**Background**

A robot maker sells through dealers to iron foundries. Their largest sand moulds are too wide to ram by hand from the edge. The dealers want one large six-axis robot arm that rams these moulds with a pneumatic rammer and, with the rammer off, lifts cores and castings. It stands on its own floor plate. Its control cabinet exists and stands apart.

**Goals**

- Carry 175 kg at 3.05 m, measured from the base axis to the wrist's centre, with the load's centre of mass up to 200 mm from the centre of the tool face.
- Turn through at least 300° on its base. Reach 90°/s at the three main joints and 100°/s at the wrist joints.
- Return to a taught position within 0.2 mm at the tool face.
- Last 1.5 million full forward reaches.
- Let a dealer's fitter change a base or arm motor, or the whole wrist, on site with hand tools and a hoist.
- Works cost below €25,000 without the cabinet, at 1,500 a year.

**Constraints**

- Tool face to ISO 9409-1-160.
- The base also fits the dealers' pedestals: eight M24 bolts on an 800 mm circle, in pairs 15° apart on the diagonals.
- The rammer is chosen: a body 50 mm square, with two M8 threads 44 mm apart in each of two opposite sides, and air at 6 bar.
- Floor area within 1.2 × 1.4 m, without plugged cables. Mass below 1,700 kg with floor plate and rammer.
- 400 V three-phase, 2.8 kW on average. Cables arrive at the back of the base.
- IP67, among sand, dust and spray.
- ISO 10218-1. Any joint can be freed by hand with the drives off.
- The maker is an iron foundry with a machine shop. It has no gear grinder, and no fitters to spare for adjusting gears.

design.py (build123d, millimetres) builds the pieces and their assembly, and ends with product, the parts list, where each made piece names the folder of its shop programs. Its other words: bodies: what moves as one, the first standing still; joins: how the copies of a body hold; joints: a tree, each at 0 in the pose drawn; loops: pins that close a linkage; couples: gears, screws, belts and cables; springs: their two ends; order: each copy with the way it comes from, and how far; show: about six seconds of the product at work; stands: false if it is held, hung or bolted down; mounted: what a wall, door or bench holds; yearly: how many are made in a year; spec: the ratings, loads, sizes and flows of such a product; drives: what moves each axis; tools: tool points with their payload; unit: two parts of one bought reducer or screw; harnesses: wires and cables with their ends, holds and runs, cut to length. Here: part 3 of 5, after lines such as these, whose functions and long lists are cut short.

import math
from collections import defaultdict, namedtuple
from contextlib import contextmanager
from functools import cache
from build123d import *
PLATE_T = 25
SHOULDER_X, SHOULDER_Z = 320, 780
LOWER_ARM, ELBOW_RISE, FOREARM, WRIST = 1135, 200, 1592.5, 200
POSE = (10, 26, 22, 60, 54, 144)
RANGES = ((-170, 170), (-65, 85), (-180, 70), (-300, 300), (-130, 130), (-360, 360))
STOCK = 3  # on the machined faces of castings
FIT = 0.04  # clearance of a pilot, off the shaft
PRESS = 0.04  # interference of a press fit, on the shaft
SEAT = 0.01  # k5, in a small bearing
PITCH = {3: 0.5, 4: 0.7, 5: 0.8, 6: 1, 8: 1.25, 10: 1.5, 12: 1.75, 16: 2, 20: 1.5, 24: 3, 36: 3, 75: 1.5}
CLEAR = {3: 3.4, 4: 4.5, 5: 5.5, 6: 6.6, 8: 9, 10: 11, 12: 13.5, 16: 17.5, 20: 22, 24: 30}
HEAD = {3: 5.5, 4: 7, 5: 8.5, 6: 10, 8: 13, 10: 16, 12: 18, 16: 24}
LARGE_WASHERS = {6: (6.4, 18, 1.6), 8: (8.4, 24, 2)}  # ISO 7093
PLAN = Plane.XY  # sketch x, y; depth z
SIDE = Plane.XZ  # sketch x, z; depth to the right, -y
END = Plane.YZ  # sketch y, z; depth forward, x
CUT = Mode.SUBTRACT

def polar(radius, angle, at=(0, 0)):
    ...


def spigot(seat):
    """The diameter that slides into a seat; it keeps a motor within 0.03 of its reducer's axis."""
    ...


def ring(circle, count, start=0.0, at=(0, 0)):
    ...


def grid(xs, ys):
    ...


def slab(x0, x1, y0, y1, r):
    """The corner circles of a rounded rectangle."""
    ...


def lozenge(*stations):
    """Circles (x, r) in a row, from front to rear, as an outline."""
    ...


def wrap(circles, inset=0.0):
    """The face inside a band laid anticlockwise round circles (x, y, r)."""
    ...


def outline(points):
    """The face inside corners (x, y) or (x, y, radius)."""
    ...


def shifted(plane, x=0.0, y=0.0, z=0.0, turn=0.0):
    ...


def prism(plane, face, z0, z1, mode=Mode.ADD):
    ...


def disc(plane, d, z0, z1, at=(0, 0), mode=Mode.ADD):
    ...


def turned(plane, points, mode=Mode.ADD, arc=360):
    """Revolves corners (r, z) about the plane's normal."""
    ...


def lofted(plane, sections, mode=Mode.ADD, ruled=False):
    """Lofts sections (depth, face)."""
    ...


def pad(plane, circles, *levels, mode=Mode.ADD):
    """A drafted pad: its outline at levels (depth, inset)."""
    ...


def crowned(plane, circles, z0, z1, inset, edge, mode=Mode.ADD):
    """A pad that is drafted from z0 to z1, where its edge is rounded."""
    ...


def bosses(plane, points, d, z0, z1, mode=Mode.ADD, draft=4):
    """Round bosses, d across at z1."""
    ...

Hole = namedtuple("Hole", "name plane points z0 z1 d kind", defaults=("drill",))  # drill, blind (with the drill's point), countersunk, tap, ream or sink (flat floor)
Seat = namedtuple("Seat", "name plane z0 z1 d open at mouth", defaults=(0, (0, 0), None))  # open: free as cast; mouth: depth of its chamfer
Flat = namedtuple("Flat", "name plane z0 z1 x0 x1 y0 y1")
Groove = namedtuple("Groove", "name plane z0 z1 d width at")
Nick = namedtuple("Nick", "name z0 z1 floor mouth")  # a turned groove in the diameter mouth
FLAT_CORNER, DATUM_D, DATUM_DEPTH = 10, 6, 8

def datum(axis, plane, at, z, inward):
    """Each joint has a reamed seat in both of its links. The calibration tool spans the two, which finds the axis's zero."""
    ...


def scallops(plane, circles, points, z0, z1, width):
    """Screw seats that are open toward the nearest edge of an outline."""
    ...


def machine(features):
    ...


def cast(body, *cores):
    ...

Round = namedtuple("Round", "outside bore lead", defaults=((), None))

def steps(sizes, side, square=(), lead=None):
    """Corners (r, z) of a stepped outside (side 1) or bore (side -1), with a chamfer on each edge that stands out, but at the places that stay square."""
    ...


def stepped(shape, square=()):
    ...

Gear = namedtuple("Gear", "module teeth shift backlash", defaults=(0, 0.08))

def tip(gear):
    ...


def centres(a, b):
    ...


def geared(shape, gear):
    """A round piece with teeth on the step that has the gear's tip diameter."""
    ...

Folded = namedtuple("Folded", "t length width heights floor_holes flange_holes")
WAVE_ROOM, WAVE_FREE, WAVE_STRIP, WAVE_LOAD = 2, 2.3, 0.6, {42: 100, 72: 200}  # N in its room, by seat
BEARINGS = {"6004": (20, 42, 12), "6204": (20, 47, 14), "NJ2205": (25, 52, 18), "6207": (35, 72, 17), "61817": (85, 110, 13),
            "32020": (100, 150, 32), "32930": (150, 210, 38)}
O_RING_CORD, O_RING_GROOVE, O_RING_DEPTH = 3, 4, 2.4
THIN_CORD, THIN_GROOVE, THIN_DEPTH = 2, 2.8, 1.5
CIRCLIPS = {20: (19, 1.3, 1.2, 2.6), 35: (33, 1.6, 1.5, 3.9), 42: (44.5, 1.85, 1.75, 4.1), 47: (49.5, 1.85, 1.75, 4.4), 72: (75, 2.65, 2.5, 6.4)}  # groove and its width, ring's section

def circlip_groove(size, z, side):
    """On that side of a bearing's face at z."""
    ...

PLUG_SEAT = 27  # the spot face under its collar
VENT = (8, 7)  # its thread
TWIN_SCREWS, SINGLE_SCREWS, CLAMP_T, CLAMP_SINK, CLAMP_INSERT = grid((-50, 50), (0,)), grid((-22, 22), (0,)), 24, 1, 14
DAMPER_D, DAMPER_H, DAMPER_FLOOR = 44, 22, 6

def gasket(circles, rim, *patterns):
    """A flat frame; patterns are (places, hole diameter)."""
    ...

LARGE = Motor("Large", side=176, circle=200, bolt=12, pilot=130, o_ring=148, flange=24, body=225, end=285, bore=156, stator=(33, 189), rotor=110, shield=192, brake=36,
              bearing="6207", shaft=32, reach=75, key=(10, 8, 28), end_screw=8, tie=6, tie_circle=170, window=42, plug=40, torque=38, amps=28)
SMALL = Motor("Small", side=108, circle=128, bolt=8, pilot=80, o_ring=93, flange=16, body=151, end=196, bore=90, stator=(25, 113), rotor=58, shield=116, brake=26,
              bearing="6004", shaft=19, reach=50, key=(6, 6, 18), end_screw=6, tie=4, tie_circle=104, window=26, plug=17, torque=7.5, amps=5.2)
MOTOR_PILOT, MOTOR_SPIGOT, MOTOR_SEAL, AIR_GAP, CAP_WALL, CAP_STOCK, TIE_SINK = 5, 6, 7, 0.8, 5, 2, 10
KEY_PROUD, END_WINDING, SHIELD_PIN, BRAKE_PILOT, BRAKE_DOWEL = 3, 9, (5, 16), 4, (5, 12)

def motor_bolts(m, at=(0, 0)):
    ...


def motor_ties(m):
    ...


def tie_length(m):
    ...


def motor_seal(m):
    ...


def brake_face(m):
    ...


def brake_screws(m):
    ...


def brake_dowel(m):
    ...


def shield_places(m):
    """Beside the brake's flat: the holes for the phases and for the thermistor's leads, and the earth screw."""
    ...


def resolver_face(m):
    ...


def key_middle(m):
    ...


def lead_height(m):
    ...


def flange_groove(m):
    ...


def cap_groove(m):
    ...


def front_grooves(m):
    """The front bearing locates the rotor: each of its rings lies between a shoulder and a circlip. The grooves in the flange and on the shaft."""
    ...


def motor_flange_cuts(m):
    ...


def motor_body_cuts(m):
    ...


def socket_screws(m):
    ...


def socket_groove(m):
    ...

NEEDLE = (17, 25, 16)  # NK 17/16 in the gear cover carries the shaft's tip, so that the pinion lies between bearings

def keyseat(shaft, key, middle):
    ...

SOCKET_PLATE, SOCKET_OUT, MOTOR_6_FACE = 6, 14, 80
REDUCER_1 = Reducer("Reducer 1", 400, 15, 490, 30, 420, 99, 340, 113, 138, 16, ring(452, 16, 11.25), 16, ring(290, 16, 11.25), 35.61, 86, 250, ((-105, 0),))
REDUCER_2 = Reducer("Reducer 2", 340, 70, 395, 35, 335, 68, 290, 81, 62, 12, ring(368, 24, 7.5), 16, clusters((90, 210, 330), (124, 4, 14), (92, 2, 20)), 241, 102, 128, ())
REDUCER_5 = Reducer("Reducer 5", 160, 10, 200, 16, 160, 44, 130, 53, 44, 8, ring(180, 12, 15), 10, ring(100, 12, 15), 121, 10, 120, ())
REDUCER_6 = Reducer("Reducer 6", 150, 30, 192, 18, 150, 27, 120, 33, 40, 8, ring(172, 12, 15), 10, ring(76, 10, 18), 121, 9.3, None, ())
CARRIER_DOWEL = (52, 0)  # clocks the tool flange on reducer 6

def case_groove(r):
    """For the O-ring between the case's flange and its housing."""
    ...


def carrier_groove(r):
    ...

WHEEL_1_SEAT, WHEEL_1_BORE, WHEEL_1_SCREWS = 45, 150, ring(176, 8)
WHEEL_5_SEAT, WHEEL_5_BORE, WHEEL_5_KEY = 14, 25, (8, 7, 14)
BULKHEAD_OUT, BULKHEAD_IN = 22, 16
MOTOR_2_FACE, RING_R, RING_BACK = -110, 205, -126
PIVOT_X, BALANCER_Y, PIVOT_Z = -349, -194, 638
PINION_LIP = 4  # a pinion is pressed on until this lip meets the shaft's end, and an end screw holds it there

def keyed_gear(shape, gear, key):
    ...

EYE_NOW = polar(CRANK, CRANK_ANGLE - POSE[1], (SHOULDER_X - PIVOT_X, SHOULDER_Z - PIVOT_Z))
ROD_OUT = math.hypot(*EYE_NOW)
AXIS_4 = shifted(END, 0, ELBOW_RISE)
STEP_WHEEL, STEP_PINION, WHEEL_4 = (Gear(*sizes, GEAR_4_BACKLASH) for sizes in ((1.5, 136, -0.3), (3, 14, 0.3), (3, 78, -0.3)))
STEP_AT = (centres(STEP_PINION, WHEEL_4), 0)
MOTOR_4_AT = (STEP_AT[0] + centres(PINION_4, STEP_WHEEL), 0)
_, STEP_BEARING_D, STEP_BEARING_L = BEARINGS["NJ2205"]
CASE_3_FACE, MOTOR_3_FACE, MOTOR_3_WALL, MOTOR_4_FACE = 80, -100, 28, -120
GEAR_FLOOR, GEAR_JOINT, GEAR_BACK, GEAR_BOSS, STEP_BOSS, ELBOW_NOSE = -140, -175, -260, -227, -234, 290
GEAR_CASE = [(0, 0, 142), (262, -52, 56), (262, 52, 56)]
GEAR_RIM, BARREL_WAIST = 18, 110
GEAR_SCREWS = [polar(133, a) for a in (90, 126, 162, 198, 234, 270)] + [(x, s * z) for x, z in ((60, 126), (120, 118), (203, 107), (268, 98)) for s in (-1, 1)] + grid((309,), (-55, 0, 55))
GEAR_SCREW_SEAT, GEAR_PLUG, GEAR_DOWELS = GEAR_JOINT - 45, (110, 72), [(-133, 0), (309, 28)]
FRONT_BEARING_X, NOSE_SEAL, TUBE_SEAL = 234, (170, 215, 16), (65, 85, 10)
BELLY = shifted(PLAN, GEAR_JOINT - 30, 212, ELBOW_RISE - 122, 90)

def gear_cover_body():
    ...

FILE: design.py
GEAR_COVER_CUTS = [
    Flat("joint face", AXIS_4, GEAR_JOINT + STOCK, GEAR_JOINT, -150, 325, -150, 150),
    Seat("seal boss", AXIS_4, GEAR_BOSS + STOCK, GEAR_BOSS, 120, 64),
    Seat("seal seat", AXIS_4, GEAR_BOSS + 1, GEAR_BOSS - TUBE_SEAL[2], TUBE_SEAL[1], 64, mouth=GEAR_BOSS),
    Seat("bearing boss", AXIS_4, STEP_BOSS + STOCK, STEP_BOSS, 76, at=STEP_AT),
    Seat("step shaft seat", AXIS_4, STEP_BOSS + 1, STEP_BOSS - STEP_BEARING_L, STEP_BEARING_D - PRESS, at=STEP_AT, mouth=STEP_BOSS),
    Seat("needle boss", AXIS_4, GEAR_BOSS + STOCK, GEAR_BOSS, 48, at=MOTOR_4_AT),
    Seat("needle seat", AXIS_4, GEAR_BOSS + 1, GEAR_BOSS - NEEDLE[2], NEEDLE[1] - PRESS, at=MOTOR_4_AT, mouth=GEAR_BOSS),
    Hole("screw holes", AXIS_4, GEAR_SCREWS, GEAR_JOINT, GEAR_SCREW_SEAT - 1, CLEAR[8]),
    *scallops(AXIS_4, GEAR_CASE, GEAR_SCREWS, GEAR_BACK, GEAR_SCREW_SEAT, 16),
    Hole("dowel holes", AXIS_4, GEAR_DOWELS, GEAR_JOINT, GEAR_JOINT - 12, 8, "ream"),
    Hole("oil plug seat", AXIS_4, [GEAR_PLUG], GEAR_BACK, GEAR_BACK + STOCK, 32, "sink"),
    Hole("oil filler 4", AXIS_4, [GEAR_PLUG], GEAR_BACK + STOCK, GEAR_BACK + 18, 20, "tap"),
    Hole("clamp threads", BELLY, SINGLE_SCREWS, 0, 13, 6, "tap")]


@cache
def make_gear_cover():
    with BuildPart() as cover:
        cast(gear_cover_body())
        machine(GEAR_COVER_CUTS)
    return cover.part


@cache
def make_gear_cover_gasket():
    with BuildPart() as part:
        gasket(GEAR_CASE, GEAR_RIM + 2, (GEAR_SCREWS + GEAR_DOWELS, CLEAR[8]))
    return part.part


# Along axis 4, z of these pieces is the elbow's x.
PRELOAD_SHIM = (100.1, 120, 1)  # its thickness is chosen to preload the taper roller bearings
WHEEL_4_HUB, WHEEL_4_PILOT = GEAR_FLOOR - PRELOAD_SHIM[2], 6  # the wheel's ground recess is a light press on the end of the shaft's bearing seat
SHAFT_END, SEAL_LAND, FOREARM_START, SHAFT_BORE = WHEEL_4_HUB - WHEEL_4_PILOT, FRONT_BEARING_X + BEARINGS["32930"][2], ELBOW_NOSE + 2, 65
WHEEL_4_PINS, WHEEL_4_SCREWS = ring(83, 4), [p for k, p in enumerate(ring(83, 16)) if k % 4]
# The shaft carries both bearings and the seal. The forearm's screws, at 48 kN each, hold 5.3 kNm of torque and 19 kNm of bending.
SHAFT_PIN, *SHAFT_SCREWS = ring(122, 16)
SHAFT_PILOT, DOWEL = 90, (8, 20)
SPRING_PIN = (6.5, 10, 32)  # four carry the wheel's torque, 5.8 kNm in shear, and one clocks the forearm
SHAFT_WAIST, SHAFT_SHOULDER, SHAFT_FILLET = 103, FRONT_BEARING_X - 2, 10  # the forearm bends the shaft most at this shoulder, and both ways as it rolls
HOLLOW_SHAFT = Round((SHAFT_END, 100.02, GEAR_FLOOR + 35, SHAFT_WAIST, SHAFT_SHOULDER, 150.03, SEAL_LAND, NOSE_SEAL[0] - 2 * FIT, FOREARM_START, SHAFT_PILOT - FIT, FOREARM_START + 6),
                     (SHAFT_END, SHAFT_BORE, SHAFT_END + 30, 60, FOREARM_START + 6), (FOREARM_START, 3.5))
HOLLOW_SHAFT_CUTS = [Hole("wheel threads", PLAN, WHEEL_4_SCREWS, SHAFT_END, SHAFT_END + 20, 8, "tap"),
                     Hole("pin holes", PLAN, WHEEL_4_PINS, SHAFT_END, SHAFT_END + 17, SPRING_PIN[1], "blind"),
                     Hole("forearm threads", PLAN, SHAFT_SCREWS, FOREARM_START, FOREARM_START - 20, 10, "tap"),
                     Hole("pin hole", PLAN, [SHAFT_PIN], FOREARM_START, FOREARM_START - 17, SPRING_PIN[1], "blind")]
WHEEL_4_FRONT, WHEEL_4_BACK = GEAR_FLOOR - 5, GEAR_FLOOR - 57
WHEEL_4_SHAPE = Round((WHEEL_4_BACK, tip(WHEEL_4), WHEEL_4_FRONT, 114, WHEEL_4_HUB), (WHEEL_4_BACK, SHAFT_BORE + 0.5, SHAFT_END, 100, WHEEL_4_HUB))
WHEEL_4_CUTS = [Hole("screw holes", PLAN, WHEEL_4_SCREWS, WHEEL_4_BACK, SHAFT_END, CLEAR[8]), Hole("screw seats", PLAN, WHEEL_4_SCREWS, WHEEL_4_BACK, WHEEL_4_BACK + 17, 14, "sink"),
                Hole("pin holes", PLAN, WHEEL_4_PINS, WHEEL_4_BACK, SHAFT_END, SPRING_PIN[1])]
CABLE_TUBE = Round((GEAR_BOSS - 13, SHAFT_BORE + 2 * PRESS, SHAFT_END + 30), (GEAR_BOSS - 13, 56, SHAFT_END + 30), (GEAR_BOSS - 13, 2))
# The step wheel's fit alone holds 1000 Nm with a friction of 0.08, twice the 503 Nm of a hard reversal.
STEP_SEAT, STEP_SHOULDER, STEP_KEY, STEP_KEY_AT = 35, WHEEL_4_BACK - 2, (10, 8, 28), STEP_BOSS + 18
STEP_SHAFT = Round((STEP_BOSS - STEP_BEARING_L, 25 + SEAT, STEP_BOSS, 31, STEP_BOSS + 1, STEP_SEAT + 2 * PRESS, STEP_SHOULDER, tip(STEP_PINION),
                    WHEEL_4_FRONT + 1, 31, GEAR_FLOOR, 25 + SEAT, GEAR_FLOOR + STEP_BEARING_L))
STEP_WHEEL_SHAPE = Round((STEP_BOSS + 1, 70, GEAR_BOSS + 2, tip(STEP_WHEEL), STEP_SHOULDER), (STEP_BOSS + 1, STEP_SEAT, STEP_SHOULDER))


@cache
def make_hollow_shaft():
    with BuildPart() as shaft:
        stepped(HOLLOW_SHAFT)
        fillet(shaft.edges().filter_by_position(Axis.Z, SHAFT_SHOULDER, SHAFT_SHOULDER).sort_by(SortBy.LENGTH)[0], SHAFT_FILLET)
        machine(HOLLOW_SHAFT_CUTS)
    return shaft.part


@cache
def make_wheel_4():
    with BuildPart() as wheel:
        geared(WHEEL_4_SHAPE, WHEEL_4)
        machine(WHEEL_4_CUTS)
    return wheel.part


@cache
def make_cable_tube():
    with BuildPart() as tube:
        stepped(CABLE_TUBE)
    return tube.part


@cache
def make_step_shaft():
    with BuildPart() as shaft:
        geared(STEP_SHAFT, STEP_PINION)
        machine([keyseat(STEP_SEAT + 2 * PRESS, STEP_KEY, STEP_KEY_AT)])
    return shaft.part


@cache
def make_step_wheel():
    with BuildPart() as wheel:
        keyed_gear(STEP_WHEEL_SHAPE, STEP_WHEEL, STEP_KEY)
    return wheel.part


# ---------------------------------------------------------------- forearm and extender
EXTENDER_START, EXTENDER_END, ARM_FLANGE, ARM_FLANGE_R, ARM_PILOT = 725, 1135, 22, 110, 160
FLANGE_PIN, *FLANGE_SCREWS = ring(198, 16)  # under the extender's rib, a diamond pin clocks each flange
FOREARM_COLLAR, FOREARM_WEB = 104, FOREARM_START + 28
FOREARM_SKIN = [(FOREARM_COLLAR, FOREARM_START + 14, 5), (97, FOREARM_START + 28, 30), (87, EXTENDER_START - ARM_FLANGE - 2, 3), (ARM_FLANGE_R, EXTENDER_START - ARM_FLANGE - 2, 3)]
FOREARM_ROOM = [(42, FOREARM_WEB + STOCK), (74, FOREARM_WEB + STOCK, 4), (85, FOREARM_WEB + 22, 20), (76, 680, 20), (72, 700)]


def flange_dowel(plane, face, inward):
    return Hole("dowel hole", plane, [FLANGE_PIN], face, face + inward * (DOWEL[1] / 2 + 2), DOWEL[0], "ream")


FOREARM_CUTS = [Seat("recess", PLAN, FOREARM_START - 1, FOREARM_START + 8, SHAFT_PILOT, 80, mouth=FOREARM_START),
                Seat("screw face", PLAN, FOREARM_WEB + 4, FOREARM_WEB, 141, 84),
                Hole("shaft holes", PLAN, SHAFT_SCREWS, FOREARM_START, FOREARM_WEB, CLEAR[10]),
                Hole("pin hole", PLAN, [SHAFT_PIN], FOREARM_START, FOREARM_START + 17, SPRING_PIN[1], "blind"),
                Hole("flange holes", PLAN, FLANGE_SCREWS, EXTENDER_START, EXTENDER_START - ARM_FLANGE - 3, CLEAR[10]),
                flange_dowel(PLAN, EXTENDER_START, -1), datum(4, SIDE, (0, FOREARM_START + 7), -FOREARM_COLLAR - 0.2, 1)]
FOREARM_PILOT = (EXTENDER_START, spigot(ARM_PILOT), EXTENDER_START + 6)


@cache
def make_forearm():
    with BuildPart() as forearm:
        turned(PLAN, [(FOREARM_ROOM[0][0], FOREARM_START), (FOREARM_COLLAR, FOREARM_START), *FOREARM_SKIN, (ARM_FLANGE_R, EXTENDER_START),
                      (FOREARM_PILOT[1] / 2, EXTENDER_START), *steps(FOREARM_PILOT, 1)[2:], (72, FOREARM_PILOT[2]), *FOREARM_ROOM[::-1]])
        machine(FOREARM_CUTS)
    return forearm.part


RIB_TOP, RIB_SEAT, RIB_HALF, RIB_THREAD, EXTENDER_CLAMP, EXTENDER_PAD = 106, 104.5, 25, (94, 1005), 1040, 66
GLAND_PAD = Plane((-104, 0, 835), (0, 1, 0), (-1, 0, 1))  # the tool hose comes out at 45 degrees


@cache
def extender_body():
    z0, z1 = EXTENDER_START, EXTENDER_END
    with BuildPart() as body:
        turned(PLAN, [(0, z0 - STOCK), (111, z0 - STOCK), (111, z0 + 36, 8), (90, z0 + 50, 12), (87, z1 - ARM_FLANGE - 2, 3), (109, z1 - ARM_FLANGE - 2, 3),
                      (109, z1 + STOCK), (0, z1 + STOCK)])
        crowned(END, slab(-RIB_HALF, RIB_HALF, z0 + 20, z1 - 8, 10), 70, RIB_TOP, 3, 5)
        bosses(GLAND_PAD, [(0, 0)], 32, -46, 0)
    return body.part


@cache
def extender_core():
    z0, z1 = EXTENDER_START, EXTENDER_END
    with BuildPart() as core:
        turned(PLAN, [(0, z0 - 70), (72, z0 - 70), (72, z0 + 30), (80, z0 + 60), (77, z1 - 50), (72, z1 - 30), (72, z1 + 70), (0, z1 + 70)])
        pad(END, slab(-36, 36, EXTENDER_CLAMP - 18, EXTENDER_CLAMP + 18, 6), (90, -2), (EXTENDER_PAD, 0), mode=CUT)
    return core.part

EXTENDER_CUTS = [
    Seat("rear face", PLAN, EXTENDER_START - STOCK, EXTENDER_START, 228, 140),
    Seat("rear pilot", PLAN, EXTENDER_START - 1, EXTENDER_START + 8, ARM_PILOT, 140, mouth=EXTENDER_START),
    Seat("front face", PLAN, EXTENDER_END + STOCK, EXTENDER_END, 228, 140),
    Seat("front pilot", PLAN, EXTENDER_END + 1, EXTENDER_END - 8, ARM_PILOT, 140, mouth=EXTENDER_END),
    Hole("rear threads", PLAN, FLANGE_SCREWS, EXTENDER_START, EXTENDER_START + 24, 10, "tap"),
    Hole("front holes", PLAN, FLANGE_SCREWS, EXTENDER_END, EXTENDER_END - ARM_FLANGE - 3, CLEAR[10]),
    flange_dowel(PLAN, EXTENDER_START, 1), flange_dowel(PLAN, EXTENDER_END, -1),
    *(Hole("equipment thread", SIDE, [RIB_THREAD], side * RIB_HALF, side * (RIB_HALF - 14), 6, "tap") for side in (-1, 1)),
    Hole("clamp screw seat", END, [(0, EXTENDER_CLAMP)], RIB_TOP + 1, RIB_SEAT, HEAD[6] + 3, "sink"),
    Hole("clamp hole", END, [(0, EXTENDER_CLAMP)], RIB_SEAT, EXTENDER_PAD, CLEAR[6]),
    Hole("gland thread", GLAND_PAD, [(0, 0)], 0, -48, 20, "tap")]


@cache
def make_extender():
    with BuildPart() as extender:
        cast(extender_body(), extender_core())
        machine(EXTENDER_CUTS)
    return extender.part


# ---------------------------------------------------------------- wrist, from its centre
PINION_5, IDLER_5, WHEEL_5 = Gear(2, 36), Gear(2, 84), Gear(2, 61)  # the pinion passes its motor's pilot bore with 2 all round
IDLER_AT = (-centres(IDLER_5, WHEEL_5), 0)
MOTOR_5_AT = (IDLER_AT[0] - centres(PINION_5, IDLER_5), 0)
WRIST_START = EXTENDER_END - FOREARM
FORK_GAP, MOTOR_5_FACE, CHAMBER_FLOOR, GEAR_SIDE, CABLE_SIDE = 98, 96, 112, 138, -118
# x, y from and to, half height, corner radius
NECK_ROWS = [(WRIST_START + 12, -107, 107, 107, 106), (-395, -108, 108, 102, 86), (-320, -120, 112, 97, 60), (-240, -128, 112, 98, 46), (-150, -130, 112, 98, 42)]
NECK_ROOM = [(-425, -70, 70, 70, 69), (-385, -94, 94, 88, 72), (-330, -93, 98, 84, 44), (-290, -93, 98, 84, 34), (-170, -93, 98, 84, 30)]
GEAR_CHEEK = lozenge((0, 116), (IDLER_AT[0], 104), (MOTOR_5_AT[0], 72))
CABLE_CHEEK = lozenge((0, 92), (-265, 76), (-404, 36))
CHEEK_RIM, TRUNNION_CORE = 14, 94
CHEEK_FLOAT = 1.5  # reducer 5 alone locates the tilt housing; the bearing in the other cheek slides in a G7 seat, this far from its floor
GEAR_LID_SCREWS = ([polar(109, a) for a in (-80, -40, 0, 40, 80)] + [(x, s * z) for x, z in ((-52, 105), (-122, 99), (-200, 85), (-262, 68)) for s in (-1, 1)]
                   + [polar(65, a, MOTOR_5_AT) for a in (145, 215)])
CABLE_LID_SCREWS = grid((50,), (-62, 62)) + grid((-195,), (-68, 68)) + [(-426, 0)]
CHEEK_CLAMP_X, TEST_PORTS, HOSE_PAD = -190, grid((-50, 50), (0,)), shifted(PLAN, -300, 0, -103)
CASE_6_FACE, CARRIER_5_FACE, TRUNNION_FACE, TILT_RIM = 140, 78, -92, 94
STOP_5_ANGLE, STOP_5_FACE = RANGES[4][1] + 2, 102  # a boss on the tilt housing meets a lug in the throat, with the tool flange still 6 clear
BACK_FACE = (143, 4)  # diameter and depth of the wrist motors' seats, which are cut through their pilots
INPUT_MOTORS = {"Reducer 2": (LARGE, MOTOR_2_FACE), "Reducer 3": (LARGE, MOTOR_3_FACE - CASE_3_FACE), "Reducer 6": (SMALL, MOTOR_6_FACE - CASE_6_FACE)}


def throat(back):
    """The fork's throat, bevelled for 130 degrees each way, and set back by so much."""
    return outline([(-160 - back, -16, 20), (-272 - back, -150), (200, -150), (200, 150), (-272 - back, 150), (-160 - back, 16, 20)])


@cache
def fork_gap():
    """The throat blends into both cheeks."""
    with BuildPart() as gap:
        prism(SIDE, throat(0), -FORK_GAP, FORK_GAP)
        cheeks = gap.faces().filter_by(Axis.Y)
        fillet([edge for cheek in cheeks for edge in cheek.edges() if edge.center().X < -150], 16)
    return gap.part


@cache
def wrist_body():
    with BuildPart() as body:
        lofted(END, [(x, wrap(slab(y0, y1, -half, half, r))) for x, y0, y1, half, r in NECK_ROWS])
        turned(END, [(0, WRIST_START - 6 - STOCK), (83, WRIST_START - 6 - STOCK), (83, WRIST_START - STOCK), (109, WRIST_START - STOCK), (109, WRIST_START + 22), (98, WRIST_START + 50), (0, WRIST_START + 50)])
        crowned(SIDE, GEAR_CHEEK, GEAR_SIDE + STOCK, FORK_GAP - 6, 1.5, 16)
        pad(SIDE, CABLE_CHEEK, (-52, 0), (CABLE_SIDE - STOCK, 0))
        add(fork_gap(), mode=CUT)
        pad(HOSE_PAD, slab(-31, 31, -13, 13, 6), (10, -6), (0, 0))
        for side in (-1, 1):  # stop lugs
            corners = ((116, STOP_5_FACE + 12), (121, STOP_5_FACE, 3), (156, STOP_5_FACE, 3), (170, STOP_5_FACE + 12))
            prism(shifted(SIDE, turn=side * STOP_5_ANGLE), outline([(along, side * off, *r) for along, off, *r in corners]), -26, 26)
    return body.part


@cache
def wrist_core():
    with BuildPart() as core:
        lofted(END, [(x, wrap(slab(y0, y1, -half, half, r))) for x, y0, y1, half, r in NECK_ROOM], ruled=True)
        prism(SIDE, throat(14), -150, 150, CUT)
        disc(END, 144, WRIST_START - 80, -410)
        x = MOTOR_5_AT[0]
        pad(SIDE, [(x + 44, -44, 14), (x + 44, 44, 14), (x - 44, 44, 14), (-380, 0, 24), (x - 44, -44, 14)], (-40, 0), (CABLE_SIDE - 60, 0))  # window for motor 5
        pad(SIDE, slab(x - 57, x + 57, -57, 57, 13), (-50, 0), (MOTOR_5_FACE - STOCK + 0.5, 0))
    return core.part


@cache
def chamber_core():
    with BuildPart() as core:
        pad(SIDE, GEAR_CHEEK, (CHAMBER_FLOOR + STOCK, CHEEK_RIM), (GEAR_SIDE + 50, CHEEK_RIM))
        disc(SIDE, REDUCER_5.nose - 2 * STOCK, 60, GEAR_SIDE)
        disc(SIDE, TRUNNION_CORE, CABLE_SIDE - 50, GEAR_SIDE)
    return core.part


WRIST_CUTS = [
    Flat("gear lid joint", SIDE, GEAR_SIDE + STOCK, GEAR_SIDE, -345, 125, -125, 125),
    Seat("reducer 5 face", SIDE, CHAMBER_FLOOR + STOCK, CHAMBER_FLOOR, 202, 150),
    Seat("reducer 5 pilot", SIDE, CHAMBER_FLOOR + 1, FORK_GAP - 1, REDUCER_5.nose, 150, mouth=CHAMBER_FLOOR),
    Hole("reducer 5 threads", SIDE, REDUCER_5.case_holes, CHAMBER_FLOOR, FORK_GAP, 8, "tap"),
    Seat("idler pin face", SIDE, CHAMBER_FLOOR + STOCK, CHAMBER_FLOOR, 44, at=IDLER_AT),
    Hole("idler pin bore", SIDE, [IDLER_AT], CHAMBER_FLOOR, FORK_GAP - 6, 20, "ream"),
    Seat("motor 5 pilot", SIDE, CHAMBER_FLOOR + STOCK, MOTOR_5_FACE - STOCK, SMALL.pilot, at=MOTOR_5_AT, mouth=CHAMBER_FLOOR + STOCK),
    Hole("gear lid threads", SIDE, GEAR_LID_SCREWS, GEAR_SIDE, GEAR_SIDE - 14, 6, "tap"),
    Flat("cable lid joint", SIDE, CABLE_SIDE - STOCK, CABLE_SIDE, -452, 95, -95, 95),
    Seat("trunnion passage", SIDE, CABLE_SIDE, -FORK_GAP + 1, 100, 90),
    Seat("bearing seat", SIDE, CABLE_SIDE - 1, CABLE_SIDE + BEARINGS["61817"][2] + CHEEK_FLOAT, BEARINGS["61817"][1] + 2 * SEAT, 96, mouth=CABLE_SIDE),
    Seat("motor 5 face", SIDE, MOTOR_5_FACE - BACK_FACE[1], MOTOR_5_FACE, BACK_FACE[0], SMALL.pilot, MOTOR_5_AT),
    Hole("motor 5 threads", SIDE, motor_bolts(SMALL, MOTOR_5_AT), MOTOR_5_FACE, MOTOR_5_FACE + 11, SMALL.bolt, "tap"),
    Hole("cable lid threads", SIDE, CABLE_LID_SCREWS + [(CHEEK_CLAMP_X, z) for z, _ in SINGLE_SCREWS], CABLE_SIDE, CABLE_SIDE + 13, 6, "tap"),
    Seat("pilot end", END, WRIST_START - 6 - STOCK, WRIST_START - 6, 172, 140),
    Groove("flange face and pilot", END, WRIST_START - 6, WRIST_START, spigot(ARM_PILOT) + 32, 32, (0, 0)),
    Hole("flange threads", END, FLANGE_SCREWS, WRIST_START, WRIST_START + 20, 10, "tap"),
    flange_dowel(END, WRIST_START, 1),
    Hole("hose clamp threads", HOSE_PAD, SINGLE_SCREWS, 0, 13, 6, "tap"),
    Hole("leak test ports", END, TEST_PORTS, -160, -174, 10, "tap"),
    datum(5, END, (-CHAMBER_FLOOR, 0), GEAR_CHEEK[0][2] - 0.5, -1)]


@cache
def make_wrist_housing():
    with BuildPart() as housing:
        cast(wrist_body(), wrist_core(), chamber_core())
        machine(WRIST_CUTS)
    return housing.part


GEAR_LID_TOP, GEAR_LID_SEAT, WRIST_PLUG = 169, GEAR_SIDE + 9, (30, 74)
GEAR_LID_CUTS = [Flat("joint face", SIDE, GEAR_SIDE - STOCK, GEAR_SIDE, -345, 125, -125, 125),
                 Hole("screw holes", SIDE, GEAR_LID_SCREWS, GEAR_SIDE, GEAR_LID_SEAT + 1, CLEAR[6]),
                 *scallops(SIDE, GEAR_CHEEK, GEAR_LID_SCREWS, GEAR_LID_TOP, GEAR_LID_SEAT, 12),
                 Hole("oil plug seat", SIDE, [WRIST_PLUG], GEAR_LID_TOP, GEAR_LID_TOP - STOCK, PLUG_SEAT, "sink"),
                 Hole("oil filler 5", SIDE, [WRIST_PLUG], GEAR_LID_TOP - STOCK, GEAR_LID_TOP - 18, 20, "tap")]


@cache
def gear_lid_room():
    with BuildPart() as room:
        pad(SIDE, GEAR_CHEEK, (GEAR_SIDE - STOCK - 1, CHEEK_RIM), (GEAR_LID_TOP - 10, CHEEK_RIM + 1), (GEAR_LID_TOP - 7, CHEEK_RIM + 3))
        bosses(SIDE, [WRIST_PLUG], 29, GEAR_LID_TOP, GEAR_LID_TOP - 17, CUT)
        bosses(SIDE, GEAR_LID_SCREWS, 21, GEAR_LID_TOP, GEAR_LID_SEAT - 5, CUT, draft=2)  # the wall behind the screw seats
    return room.part


@cache
def gear_lid_body():
    with BuildPart() as body:
        crowned(SIDE, GEAR_CHEEK, GEAR_SIDE - STOCK, GEAR_LID_TOP, 1.5, 20)
        add(gear_lid_room(), mode=CUT)
    return body.part


@cache
def make_gear_lid():
    with BuildPart() as lid:
        cast(gear_lid_body())
        machine(GEAR_LID_CUTS)
    return lid.part


# height over the joint, then (x, radius) at front, middle and rear
CABLE_LID_ROWS = [(-STOCK, (0, 92), (-265, 76), (-404, 36)), (13, (0, 89), (-258, 73), (-398, 33)), (30, (0, 78), (-215, 64), (-335, 28)),
                  (43, (-4, 58), (-165, 50), (-255, 22)), (49, (-12, 32), (-125, 27), (-185, 12))]
CABLE_LID_WALL, CABLE_LID_SEAT = 6, CABLE_SIDE - 10
CABLE_LID_CUTS = [Flat("joint face", SIDE, CABLE_SIDE + STOCK, CABLE_SIDE, -452, 95, -95, 95),
                  Hole("screw holes", SIDE, CABLE_LID_SCREWS, CABLE_SIDE, CABLE_LID_SEAT - 1, CLEAR[6]),
                  *scallops(SIDE, CABLE_CHEEK, CABLE_LID_SCREWS, CABLE_SIDE - 42, CABLE_LID_SEAT, 12)]


@cache
def cable_lid_room():
    w = CABLE_LID_WALL
    with BuildPart() as room:
        lofted(SIDE, [(CABLE_SIDE - h + 1 + (w - 1) * k / 4, wrap(lozenge(*row), w)) for k, (h, *row) in enumerate(CABLE_LID_ROWS)])
        bosses(SIDE, CABLE_LID_SCREWS, 17, CABLE_SIDE - 60, CABLE_SIDE + 6, CUT, draft=2)
    return room.part


@cache
def cable_lid_body():
    with BuildPart() as body:
        lofted(SIDE, [(CABLE_SIDE - h, wrap(lozenge(*row))) for h, *row in CABLE_LID_ROWS])
        add(cable_lid_room(), mode=CUT)
        bosses(SIDE, CABLE_LID_SCREWS, 8, CABLE_SIDE - 45, CABLE_LID_SEAT - 2, CUT, draft=3)
    return body.part


@cache
def make_cable_lid():
    with BuildPart() as lid:
        cast(cable_lid_body())
        machine(CABLE_LID_CUTS)
    return lid.part


@cache
def make_gear_lid_gasket():
    with BuildPart() as part:
        gasket(GEAR_CHEEK, CHEEK_RIM, (GEAR_LID_SCREWS, CLEAR[6]))
    return part.part


@cache
def make_cable_lid_gasket():
    with BuildPart() as part:
        gasket(CABLE_CHEEK, 21, (CABLE_LID_SCREWS, CLEAR[6]))
    return part.part


# z of the idler and its pin is the depth to the right; the pinion is drawn on its motor, the wheel on its reducer.
PINION_5_SHAPE = Round((-64, tip(PINION_5), -44, 36, -26), (-64, 20, -SMALL.reach - PINION_LIP, 13, -SMALL.reach, SMALL.shaft - 0.05, -26))
WHEEL_5_SHAPE = Round((-WHEEL_5_SEAT - 16, tip(WHEEL_5), -WHEEL_5_SEAT), (-WHEEL_5_SEAT - 16, WHEEL_5_BORE, -WHEEL_5_SEAT))
IDLER_BEARING = 142
IDLER_SHAPE = Round((IDLER_BEARING - 5, 64, IDLER_BEARING, tip(IDLER_5), IDLER_BEARING + 17), (IDLER_BEARING - 5, 47 - 0.02, IDLER_BEARING + 14, 40, IDLER_BEARING + 17))
IDLER_PIN = Round((FORK_GAP + 1, 20 + PRESS, CHAMBER_FLOOR, 36, IDLER_BEARING - 4, 26, IDLER_BEARING, 20 + SEAT, IDLER_BEARING + 17.5))
IDLER_GROOVE, IDLER_PIN_GROOVE = circlip_groove(47, IDLER_BEARING, -1), circlip_groove(20, IDLER_BEARING + 14, 1)


@cache
def make_pinion_5():
    with BuildPart() as pinion:
        keyed_gear(PINION_5_SHAPE, PINION_5, SMALL.key)
    return pinion.part


@cache
def make_wheel_5():
    with BuildPart() as wheel:
        keyed_gear(WHEEL_5_SHAPE, WHEEL_5, WHEEL_5_KEY)
    return wheel.part


@cache
def make_idler():
    with BuildPart() as idler:
        geared(IDLER_SHAPE, IDLER_5)
        machine([IDLER_GROOVE])
    return idler.part


@cache
def make_idler_pin():
    with BuildPart() as pin:
        stepped(IDLER_PIN)
        machine([IDLER_PIN_GROOVE])
    return pin.part


TILT_PRINT, TILT_CAP, CAP_T, TILT_PORT = 20, 25, 7, (106, 0)
WRIST_TRUNNION_SCREWS = ring(75, 6)  # they pass inside the bearing and clamp the trunnion's shoulder to the tilt housing; its spigot takes the shear


@cache
def tilt_body():
    with BuildPart() as body:
        turned(END, [(0, 22), (80, 22, 3), (93, 54, 30), (TILT_RIM, CASE_6_FACE + STOCK), (0, CASE_6_FACE + STOCK)])
        for side in (-1, 1):
            pad(PLAN, slab(116, CASE_6_FACE + 2, -22, 22, 4), (side * 86, 0), (side * STOP_5_FACE, 1))
            pad(PLAN, slab(-60, 58, -47, 47, 44), (side * 50, 0), (side * 100, -2), mode=CUT)  # scoop over the motor
        pad(SIDE, [(0, 0, 74), (55, 0, 50)], (50, 0), (CARRIER_5_FACE + STOCK, 2))
        pad(SIDE, [(0, 0, 50), (55, 0, 34)], (-60, 0), (TRUNNION_FACE - STOCK, 2))
    return body.part


@cache
def tilt_core():
    with BuildPart() as core:
        prism(END, wrap([(41, -41, 16), (62, -13, 10), (62, 13, 10), (41, 41, 16), (-41, 41, 16), (-41, -41, 16)]), -120, MOTOR_6_FACE - STOCK)
        turned(SIDE, [(0, -130), (29, -130), (29, 0), (TILT_PRINT / 2, 0), (TILT_PRINT / 2, 69), (24, 69), (28, 120), (0, 120)])
        turned(END, [(0, 60), (37, 60), (37, 100), (72, 100, 4), (72, 200), (0, 200)])
    return core.part


TILT_CUTS = [
    Seat("reducer 6 face", END, CASE_6_FACE + STOCK, CASE_6_FACE, 212, 140),
    Seat("reducer 6 pilot", END, CASE_6_FACE + 1, CASE_6_FACE - REDUCER_6.back - 2, REDUCER_6.pilot, 140, mouth=CASE_6_FACE),
    Hole("reducer 6 threads", END, REDUCER_6.case_holes, CASE_6_FACE, CASE_6_FACE - 16, 8, "tap"),
    Seat("motor 6 face", END, MOTOR_6_FACE - BACK_FACE[1], MOTOR_6_FACE, BACK_FACE[0], SMALL.pilot),
    Seat("motor 6 pilot", END, MOTOR_6_FACE + 21, MOTOR_6_FACE - STOCK - 1, SMALL.pilot, 70),
    Hole("motor 6 threads", END, motor_bolts(SMALL), MOTOR_6_FACE, MOTOR_6_FACE + 12, SMALL.bolt, "tap"),
    Seat("carrier 5 face", SIDE, 96, CARRIER_5_FACE, 168),
    Seat("carrier 5 seat", SIDE, CARRIER_5_FACE + 1, CARRIER_5_FACE - 3, REDUCER_5.carrier, mouth=CARRIER_5_FACE),
    Hole("carrier 5 threads", SIDE, REDUCER_5.out_holes, CARRIER_5_FACE - 3, 56, 10, "tap"),
    Hole("sealing cap seat", SIDE, [(0, 0)], 69, 56, TILT_CAP),
    Hole("oil port 6", PLAN, [TILT_PORT], 95, 70, 10, "tap"),
    datum("5 and 6", SIDE, (130, 0), TILT_RIM + 0.2, -1),
    Seat("trunnion face", SIDE, TRUNNION_FACE - STOCK, TRUNNION_FACE, 104),
    Seat("trunnion bore", SIDE, TRUNNION_FACE - 1, -70, 64, mouth=TRUNNION_FACE),
    Hole("trunnion threads", SIDE, WRIST_TRUNNION_SCREWS, TRUNNION_FACE, TRUNNION_FACE + 13, 5, "tap")]


@cache
def make_tilt_housing():
    with BuildPart() as housing:
        cast(tilt_body(), tilt_core())
        machine(TILT_CUTS)
    return housing.part


WRIST_TRUNNION = Round((CABLE_SIDE - 3, 91, CABLE_SIDE, BEARINGS["61817"][0] + SEAT, TRUNNION_FACE, 64 + 2 * PRESS, -73), (CABLE_SIDE - 3, 54, -73))
# The carrier turns with the trunnion. Motor 6's leads are tied to it, and take the travel of axis 5 in a coil round it.
CARRIER_R, CARRIER_TIE, CARRIER_SCREWS = 39, 25, grid((-7, 7), (30,))
CABLE_CARRIER = Folded(2, 14, 24, (CARRIER_TIE + 8, 0), [(CARRIER_R - y, x, CLEAR[3]) for x, y in CARRIER_SCREWS], [(CARRIER_TIE + z, 0, 3.5) for z in (-4, 4)])
WRIST_TRUNNION_CUTS = [Hole("carrier threads", PLAN, CARRIER_SCREWS, CABLE_SIDE - 3, CABLE_SIDE + 5, 3, "tap"),
                       Hole("screw holes", PLAN, WRIST_TRUNNION_SCREWS, CABLE_SIDE - 3, TRUNNION_FACE, CLEAR[5], "countersunk")]  # the coil slides over their heads


@cache
def make_wrist_trunnion():
    with BuildPart() as trunnion:
        stepped(WRIST_TRUNNION)
        machine(WRIST_TRUNNION_CUTS)
    return trunnion.part


# ---------------------------------------------------------------- tool flange (ISO 9409-1-160-11-M12) and rammer; z = 0 on the flange's face
FLANGE_BACK = CASE_6_FACE + REDUCER_6.out - WRIST
FLANGE_DOWEL, *FLANGE_THREADS = ring(160, 12)
TOOL_FLANGE = Round((FLANGE_BACK - 4, 200, 0), (FLANGE_BACK - 4, REDUCER_6.carrier, FLANGE_BACK, 40, -8, 100, 0))
FLANGE_SCREW_SEAT = -18.5  # the heads lie under the floor of the standard's recess
TOOL_FLANGE_CUTS = [Hole("carrier holes", PLAN, REDUCER_6.out_holes, FLANGE_SCREW_SEAT, FLANGE_BACK, CLEAR[10]),
                    Hole("screw seats", PLAN, REDUCER_6.out_holes, -8, FLANGE_SCREW_SEAT, 18, "sink"),
                    Hole("tool threads", PLAN, FLANGE_THREADS, 0, FLANGE_BACK - 4, 12, "tap"),
                    Hole("dowel hole", PLAN, [FLANGE_DOWEL], 0, FLANGE_BACK - 4, 12, "ream"),
                    Hole("carrier dowel hole", PLAN, [CARRIER_DOWEL], FLANGE_BACK, FLANGE_BACK + 11, DOWEL[0], "ream"),
                    datum(6, SIDE, (0, -16), TOOL_FLANGE.outside[1] / 2 + 0.2, -1)]


@cache
def make_tool_flange():
    with BuildPart() as flange:
        stepped(TOOL_FLANGE)
        machine(TOOL_FLANGE_CUTS)
    return flange.part


TOOL_PLATE_T, TOOL_SCREWS = 22, FLANGE_THREADS[1:4] + FLANGE_THREADS[7:10]
RAMMER_SIDE, CHEEK_T, RAMMER_TILT, RAMMER_AT = 50, 15, 45, (-55, 130)
CHEEK_SCREWS = grid((-30, 30), (-(RAMMER_SIDE + CHEEK_T) / 2, (RAMMER_SIDE + CHEEK_T) / 2))
TOOL_PLATE = Round((-5, 100 - FIT, 0, 190, TOOL_PLATE_T), (-5, 94, 4, 30, TOOL_PLATE_T))
TOOL_PLATE_CUTS = [Hole("screw holes", PLAN, TOOL_SCREWS, TOOL_PLATE_T, 0, CLEAR[12]), Hole("screw seats", PLAN, TOOL_SCREWS, TOOL_PLATE_T, 10, 20, "sink"),
                   Hole("dowel hole", PLAN, [FLANGE_DOWEL], TOOL_PLATE_T, 0, 12, "ream"),
                   Hole("cheek holes", PLAN, CHEEK_SCREWS, TOOL_PLATE_T, 4, CLEAR[8]), Hole("cheek screw seats", PLAN, CHEEK_SCREWS, -5, 13, 15, "sink")]
RAMMER_BOLTS = (-22, 22)  # along the rammer
CHEEK_BOLTS = [polar(s, 90 - RAMMER_TILT, RAMMER_AT) for s in RAMMER_BOLTS]
CHEEK_OUTLINE = [(-56, TOOL_PLATE_T), (56, TOOL_PLATE_T), (CHEEK_BOLTS[1][0] + 10, CHEEK_BOLTS[1][1] + 36, 14), (CHEEK_BOLTS[0][0] - 26, CHEEK_BOLTS[0][1], 14)]
TOOL_CHEEK_CUTS = [Hole("rammer holes", PLAN, CHEEK_BOLTS, CHEEK_T, 0, CLEAR[8]),
                   Hole("plate threads", SIDE, grid((-30, 30), (CHEEK_T / 2,)), -TOOL_PLATE_T, -TOOL_PLATE_T - 20, 8, "tap")]
RAMMER_NOSE, RAM_OUT, RAM_STROKE, RAMMER_INLET = 130, 30, 40, 25


@cache
def make_tool_plate():
    with BuildPart() as plate:
        stepped(TOOL_PLATE)
        machine(TOOL_PLATE_CUTS)
    return plate.part


@cache
def make_tool_cheek():
    with BuildPart() as cheek:
        prism(PLAN, outline(CHEEK_OUTLINE), 0, CHEEK_T)
        machine(TOOL_CHEEK_CUTS)
    return cheek.part


@cache
def make_rammer():
    half = RAMMER_SIDE / 2
    with BuildPart() as rammer:
        prism(PLAN, wrap(slab(-half, half, -half, half, 8)), -55, 40)
        stepped(Round((30, 44, RAMMER_NOSE - 32, 50, RAMMER_NOSE - 14, 40, RAMMER_NOSE)))
        disc(PLAN, 22.06, RAMMER_NOSE - 80 - RAM_OUT, RAMMER_NOSE, mode=CUT)
        disc(END, 18, -half, -half - 16, (0, RAMMER_INLET))
        for side in (-1, 1):
            machine([Hole("threads", SIDE, grid((0,), RAMMER_BOLTS), side * half, side * (half - 14), 8)])
    return rammer.part


@cache
def make_rammer_piston():
    with BuildPart() as piston:
        stepped(Round((RAMMER_NOSE - 80, 22, RAMMER_NOSE + RAM_OUT + 30)))
    return piston.part


@cache
def make_rammer_butt():
    with BuildPart() as butt:
        turned(PLAN, [(10.7, 0), (20, 0), (42, 30, 20), (42, 72, 24), (0, 72), (0, 30), (10.7, 30)])
    return butt.part


FOOT = Pos(0, 0, PLATE_T) * Rot(0, 0, -90)
FRAME = FOOT * Rot(0, 0, POSE[0])
ARM = FRAME * Pos(SHOULDER_X, 0, SHOULDER_Z) * Rot(0, POSE[1], 0)
ELBOW = ARM * Pos(0, 0, LOWER_ARM) * Rot(0, POSE[2], 0)
ROLL = ELBOW * Pos(0, 0, ELBOW_RISE) * Rot(POSE[3], 0, 0)
FORK = ROLL * Pos(FOREARM, 0, 0)
TILT = FORK * Rot(0, POSE[4], 0)
FLANGE = TILT * Pos(WRIST, 0, 0) * Rot(POSE[5], 0, 0) * END.location
BALANCER = FRAME * Pos(PIVOT_X, BALANCER_Y, PIVOT_Z) * Rot(0, 90 - math.degrees(math.atan2(EYE_NOW[1], EYE_NOW[0])), 0)
EYE = BALANCER * Pos(0, 0, ROD_OUT)
RAMMER = FLANGE * Pos(RAMMER_AT[0], 0, RAMMER_AT[1]) * Rot(0, RAMMER_TILT, 0)
UP, DOWN = (0, 0, 1), (0, 0, -1)


def on(frame, x=0.0, y=0.0, z=0.0, side=1, turn=0.0):
    """A place in a frame, turned about its z; side -1 faces the other way."""
    return frame * Location((x, y, z), turn) * Rot(90 - 90 * side, 0, 0)


def point(frame, *p):
    return [round(v, 4) for v in (frame * Pos(*p)).position]


def way(frame, *v):
    return [round(c, 7) for c in ((frame * Pos(*v)).position - frame.position).normalized()]


# ---------------------------------------------------------------- copies, bodies, joins and order of assembly
PLACES, BODIES, PIECES, JOINS, BENCHES = defaultdict(list), defaultdict(list), {}, [], [[]]
WHITE, BLACK = "#e6e3da paint", "black paint"
IRON, ALLOY, BAR, GEAR_STEEL, SHAFT_STEEL = "ductile iron", "aluminium A356", "aluminium 6061-T6", "case-hardening steel 16MnCr5", "alloy steel 42CrMo4"


def copy(piece, body, place):
    PLACES[piece].append(place)
    BODIES[body].append(f"{piece}-{len(PLACES[piece])}")
    return BODIES[body][-1]


def made(piece, body, place, material, finish="steel"):
    PIECES[piece] = {"folder": piece.lower().replace(" ", "_"), "material": material, "finish": finish}
    return copy(piece, body, place)


def bought(piece, body, place, name, grams=None, finish="steel", material="steel", threads=()):
    PIECES[piece] = {"bought": name, "finish": finish, **({"material": material, "grams": round(grams)} if grams else {}), **({"threads": list(threads)} if threads else {})}
    return copy(piece, body, place)


def tapped(points, z0, z1, d, male=False, plane=PLAN):
    return [{"male": male, "d": d, "pitch": PITCH[d], "from": point(plane.location, *p, z0), "to": point(plane.location, *p, z1)} for p in points]


def put(copies, frame=None, side=UP, travel=60, into=None, join="press", path=None):
    """The next step: the copies come from that side of the frame, or along a path in it."""
    copies = [copies] if isinstance(copies, str) else list(copies)
    step = {"put": copies}
    if path:
        step["path"] = [[round(c * math.hypot(*move), 4) for c in way(frame, *move)] for move in path]
    elif frame is not None:
        step.update({"from": way(frame, *side), "travel": travel})
    BENCHES[-1].append(step)
    if into:
        JOINS.append([copies[0], into, join])
    return copies[0]


@contextmanager
def bench(name):
    """The steps inside are built aside, as a group."""
    BENCHES.append([])
    yield f"@{name}"
    built = BENCHES.pop()
    BENCHES[-1].append({"group": name, "steps": built})


def each(copies, frame, side, travel):
    for one in copies:
        put(one, frame, side, travel)


def screws(body, frame, points, z, side, d, length, painted=False, step=put, sunk=0):
    """Cap screws whose heads bear at depth z, on that side."""
    piece = f"{'Painted screw' if painted else 'Screw'} M{d}x{length}"
    copies = [bought(piece, body, on(frame, *p, z, side), f"ISO4762 M{d}x{length}", finish=WHITE if painted else "zinc steel") for p in points]
    step(copies, frame, (0, 0, side), length + sunk + 5)


def nuts(body, frame, points, z, side, d, path=None):
    put([bought(f"Lock nut M{d}", body, on(frame, *p, z, side), f"ISO7040 M{d}", finish="zinc steel") for p in points], frame, (0, 0, side), 12, path=path)


def washer_and_screw(body, frame, z, side, d, length):
    """A large washer on the face at depth z, and its screw."""
    bore, outside, t = LARGE_WASHERS[d]
    washer = bought(f"Large washer M{d}", body, on(frame, z=z, side=side), f"large washer ISO 7093, {bore} x {outside} x {t}", t * outside ** 2 / 185, "zinc steel")
    put(washer, frame, (0, 0, side), 15)
    screws(body, frame, [(0, 0)], z + side * t, side, d, length)


def dowel(size, body, place, side, into):
    name = "x".join(map(str, size))
    put(bought(f"Dowel {name}", body, place, f"ISO2338 {name}"), place, side, size[1], into)


def diamond_pin(size, body, frame, at, joint, side, into, centre=(0, 0)):
    """It clocks a piece about its pilot or round dowel at centre, and takes up the scatter of their distance."""
    name, toward = "x".join(map(str, size)), math.degrees(math.atan2(at[1] - centre[1], at[0] - centre[0]))
    place = on(frame, *at, joint - side * size[1] / 2, side, toward)
    put(bought(f"Diamond pin {name}", body, place, f"diamond locating pin {name}, hardened, shank p6, head f7", size[0] ** 2 * size[1] / 190), place, UP, size[1], into)


def roll_pin(at, joint):
    return bought("Roll pin", "forearm", on(ROLL_AXIS, *at, joint - SPRING_PIN[2] / 2), "slotted roll pin ISO 8752 10 x 32", 12, "blackened steel")


def circlip(groove, body, place, side, shaft=None, travel=15):
    standard, (_, _, thick, wide) = "DIN 471" if shaft else "DIN 472", CIRCLIPS[groove.mouth]
    clip = bought(f"Circlip {groove.mouth}", body, on(place, z=(groove.z0 + groove.z1) / 2), f"circlip {standard} {groove.mouth} x {thick}", groove.mouth * thick * wide / 55,
                  "blackened steel", "spring steel")
    put(clip, place, side, travel)
    if shaft:
        JOINS.append([clip, shaft, "snap"])
    else:
        PIECES[f"Circlip {groove.mouth}"]["flexible"] = True


def o_ring(groove, body, place, side, travel):
    """In a face's groove, or on a spigot."""
    on_spigot = isinstance(groove, Nick)
    cord = THIN_CORD if on_spigot or groove.width == THIN_GROOVE else O_RING_CORD
    size = f"{groove.floor if on_spigot else groove.d - cord:g}x{cord}"
    put(bought(f"O-ring {size}", body, on(place, z=(groove.z0 + groove.z1) / 2), f"ORING {size}", finish="black rubber"), place, side, travel)


def protective_plug(body, place, into):
    put(bought("Protective plug", body, place, f"protective plug for a {DATUM_D} mm hole", 5, "black rubber", "rubber EPDM"), place, UP, 10, into)


def sealing_cap(d, body, place, into):
    put(bought(f"Sealing cap {d}", body, place, f"sealing cap {d} x {CAP_T}", d / 5, "black rubber", "rubber NBR"), place, UP, 30, into)


def bearing(number, place, outer_body, inner_body):
    """Its inner and its outer ring."""
    bore, outside, width = BEARINGS[number]
    kind = {"3": "taper roller", "N": "cylindrical roller"}.get(number[0], "sealed ball")
    name = f"{kind} bearing {number}, {bore} x {outside} x {width}"
    grams = 0.0043 * (outside ** 2 - bore ** 2) * width
    return [bought(f"Bearing {number} inner ring", inner_body, place, name, 0.35 * grams), bought(f"Bearing {number} outer ring", outer_body, place, name, 0.65 * grams)]


def lip_seal(size, body, place):
    name = "x".join(map(str, size))
    return bought(f"Lip seal {name}", body, place, f"radial shaft seal DIN 3760 {name} FKM", size[1] * size[2] / 20, "black rubber", "rubber FKM")


def key(size, body, place, shaft_d, z, shaft):
    name = "x".join(map(str, size))
    put(bought(f"Key {name}", body, on(place, shaft_d / 2 + KEY_PROUD - size[1], 0, z), f"parallel key DIN 6885 A {name}", math.prod(size) / 135), place, (1, 0, 0), 20, shaft)


def oil_plugs(body, frame, points, z, side):
    put([bought("Oil plug", body, on(frame, *p, z, side), "screw plug M20x1.5 with captive sealing washer", 45, WHITE, threads=tapped([(0, 0)], 0, -14, 20, True)) for p in points], frame, (0, 0, side), 25)


def vent_plugs(body, frame, points, z, side):
    """They pass air, but neither water nor dust."""
    put([bought("Vent plug", body, on(frame, *p, z, side), "membrane vent plug M8 with O-ring, IP67", 4, "chrome", "brass", tapped([(0, 0)], 0, -VENT[1], VENT[0], True))
         for p in points], frame, (0, 0, side), 15)


def damper(body, place, screw, length):
    put(bought(f"Damper M{screw}", body, place, f"rubber buffer {DAMPER_D} x {DAMPER_H} with steel sleeve, bore {CLEAR[screw]}", 45, "black rubber", "rubber NBR"), place, UP, 30)
    screws(body, place, [(0, 0)], DAMPER_FLOOR, 1, screw, length)


def reducer(r, place, case_body, carrier_body, input_body, turn=0.0, spin=0.0):
    """The unit with its O-rings; turn and spin are the angles of carrier and input gear. An input gear on a motor's shaft goes in with that motor."""
    name = f"cycloidal reducer {r.ratio}:1 with main bearings, {r.flange} mm flange"
    threads = () if r is REDUCER_5 else tapped(r.out_holes, r.out, r.out - 2 * r.out_screw, r.out_screw)
    hub = tapped(WHEEL_1_SCREWS, -WHEEL_1_SEAT, 20 - WHEEL_1_SEAT, 8) if r is REDUCER_1 else ()
    case = 0.0056 * sum((d ** 2 - r.carrier ** 2) * h for d, h in ((r.pilot, r.back), (r.flange, r.thick), (r.nose, r.front - r.thick)))
    parts = [bought(f"{r.name} case", case_body, place, name, case, "#77766f paint" if r is REDUCER_2 else WHITE),
             bought(f"{r.name} carrier", carrier_body, on(place, turn=turn), name, 975 * r.kg - case, threads=threads),
             bought(f"{r.name} input gear", input_body, on(place, turn=spin), name, 25 * r.kg, threads=hub)]
    with bench(r.name.lower()) as unit:
        put(parts[:2] if r.name in INPUT_MOTORS else parts)
        o_ring(case_groove(r), case_body, place, UP if r is REDUCER_5 else DOWN, 90)
        if r.o_ring:
            o_ring(carrier_groove(r), carrier_body, place, UP, 10)
    return unit


MOTOR_OF = {}

def motor(axis, m, body, place, spin=0.0, pinion=None, travel=210):
    """Builds a motor on the bench and bolts it to its link."""
    rotor, turning = f"rotor {axis}", on(place, turn=spin)
    part, width = f"{m.name} motor", BEARINGS[m.bearing][2]
    kit = f"frameless servo motor kit {m.bore} mm, {m.torque} Nm, {m.amps} A, 400 V, with PTC thermistor"
    brake_name = f"spring-applied holding brake 24 V 18 W, {1.2 * m.torque:.0f} Nm"
    stack = m.stator[1] - m.stator[0]
    with bench(f"motor {axis}") as unit:
        with bench(f"rotor of motor {axis}") as spindle:
            shaft = put(made(f"{part} shaft", rotor, turning, SHAFT_STEEL if m.key else GEAR_STEEL))
            magnets = put(bought(f"{part} rotor", rotor, turning, kit, 0.0036 * m.rotor ** 2 * stack), place, UP, m.end, shaft)
            rear = bearing(m.bearing, on(place, z=m.shield), body, rotor)
            put(rear, place, UP, 100, shaft)
        flange = put(made(f"{part} flange", body, place, BAR, WHITE))
        front, (in_flange, on_shaft) = bearing(m.bearing, on(place, z=m.flange - width), body, rotor), front_grooves(m)
        put(front, place, UP, 30, shaft)
        circlip(in_flange, body, place, UP)
        o_ring(flange_groove(m), body, place, UP, 10)
        put(spindle, place, UP, m.reach + 40)  # a tube bears the inner ring through the empty seal bore
        circlip(on_shaft, rotor, turning, DOWN, shaft, m.reach + 15)
        put(lip_seal(motor_seal(m), body, on(place, z=MOTOR_SEAL - MOTOR_PILOT, side=-1)), place, DOWN, m.reach + 10, flange)
        with bench(f"stator of motor {axis}") as wound:
            tube = put(made(f"{part} body", body, place, "aluminium 6063-T6", WHITE))
            stator = put(bought(f"{part} stator", body, place, kit, 0.0045 * (m.bore ** 2 - m.rotor ** 2) * stack, "copper"), place, UP, m.body, tube)
        put(wound, place, UP, m.end)
        seat = BEARINGS[m.bearing][1]
        put(bought(f"Wave washer {seat}", body, on(place, z=m.shield + width - (WAVE_FREE - WAVE_ROOM) / 2), f"bearing preload wave washer for a {seat} mm seat, {WAVE_LOAD[seat]} N at {WAVE_ROOM} mm", seat / 18, material="spring steel"), place, UP, 100)
        PIECES[f"Wave washer {seat}"]["flexible"] = True
        shield = put(made(f"{part} shield", body, place, BAR, "aluminium"), place, UP, 100, tube)
        pin = on(place * SIDE.location, *motor_body_cuts(m)[0].points[0], m.bore / 2 - 7)
        put(bought("Shield pin", body, pin, "grooved pin ISO 8740 5 x 16", 3), pin, UP, 30, tube)
        JOINS.append([front[1], flange, "press"])
        earth = put(bought("Motor earth screw", body, on(place, *shield_places(m)[2], brake_face(m) + 1), "ISO4762 M4x8", finish="zinc steel"), place, UP, 15)
        diamond_pin(BRAKE_DOWEL, body, place, brake_dowel(m), brake_face(m), 1, shield)
        with bench(f"brake of motor {axis}") as brake_unit:  # the brake lies on the press's table while the resolver goes in
            brake = bought(f"{part} brake", body, place, brake_name, 0.004 * m.brake * (m.bore - 14) ** 2, "blackened steel")
            hub = bought(f"{part} brake hub", rotor, on(turning, z=brake_face(m) + 1), brake_name, 3 * m.brake)
            put([brake, hub])
            sensor, sensor_name = on(place, z=resolver_face(m)), "brushless resolver size 21, 7 V 10 kHz"
            resolver = [bought("Resolver stator", body, sensor, sensor_name, 170), bought("Resolver rotor", rotor, sensor, sensor_name, 70)]
            put(resolver, place, UP, 40, brake)  # its angle to the magnets is measured on the test bench
        put(brake_unit, place, UP, 80)  # the shaft stands on its own tip
        JOINS.extend([inner, shaft, "press"] for inner in (hub, resolver[1]))
        screws(body, place, brake_screws(m), brake_face(m) + m.brake, 1, m.tie, 5 * round((m.brake + 2.4 * m.tie) / 5))
        with bench(f"cap of motor {axis}") as sealed_cap:
            put(made(f"{part} cap", body, place, ALLOY, WHITE))
            o_ring(cap_groove(m), body, place, DOWN, 10)
        put(sealed_cap, place, UP, 70)
        tie = tie_length(m)
        put([bought(f"Tie bolt M{m.tie}x{tie}", body, on(place, *p, m.end - TIE_SINK), f"motor tie bolt with socket head, M{m.tie} x {tie}", m.tie ** 2 * tie / 155, "zinc steel",
                    threads=tapped([(0, 0)], 30 - tie, -tie, m.tie, True)) for p in motor_ties(m)], place, UP, tie + 5)
        o_ring(socket_groove(m), body, on(place * END.location, 0, lead_height(m)), UP, 10)
        kind = "potted terminal box" if m is SMALL else "potted plate"
        sockets = put(bought(f"{part} sockets", body, place, f"{kind} with M{m.plug} power and M12 resolver sockets, 630 V, IP67", 90, "#a9a9a6 paint", "aluminium"), place, (1, 0, 0), 30)
        screws(body, place * END.location, socket_screws(m), m.side / 2 + SOCKET_PLATE, 1, 4, 14)
        o_ring(motor_flange_cuts(m)[-1], body, place, DOWN, m.reach + 10)
        if m.key:
            key(m.key, rotor, turning, m.shaft, key_middle(m), shaft)
        if pinion:
            put(made(pinion, rotor, turning, GEAR_STEEL), place, DOWN, 50, shaft)
            washer_and_screw(rotor, turning, -m.reach - PINION_LIP, -1, m.end_screw, 2 * m.end_screw + 4)
        if f"Reducer {axis}" in INPUT_MOTORS:
            put(f"Reducer {axis} input gear-1", place, DOWN, m.reach + 10, shaft)
    put(unit, place, UP, travel)
    screws(body, place, motor_bolts(m), m.flange, 1, m.bolt, 5 * int((m.flange + 1.4 * m.bolt) / 5))
    MOTOR_OF[axis] = {"size": m, "place": place, "body": body, "by": [stator, magnets], "shaft": shaft, "cap": sealed_cap, "sockets": sockets,
                      "brake": brake, "resolver": resolver[0], "earth": earth}


def bulkhead(body, place, t, air=False):
    """A socket or air union through a sheet of thickness t, with its nut."""
    thread = tapped([(0, 0)], 0, -BULKHEAD_IN, 20, True)
    part = (bought("Air union", body, place, "bulkhead push-in union M20x1.5 for 10 mm hose", 50, "chrome", "brass", thread) if air else
            bought("Round socket", body, place, "M23 bulkhead socket, M20x1.5, IP67", 70, "chrome", "brass", thread))
    put(part, place, UP, 30)
    put(bought("Bulkhead nut", body, on(place, z=-t - 5), "lock nut M20x1.5", 9, "chrome", "brass", tapped([(0, 0)], 0, 5, 20)), place, DOWN, 20)
    return part


HOLDS = {}
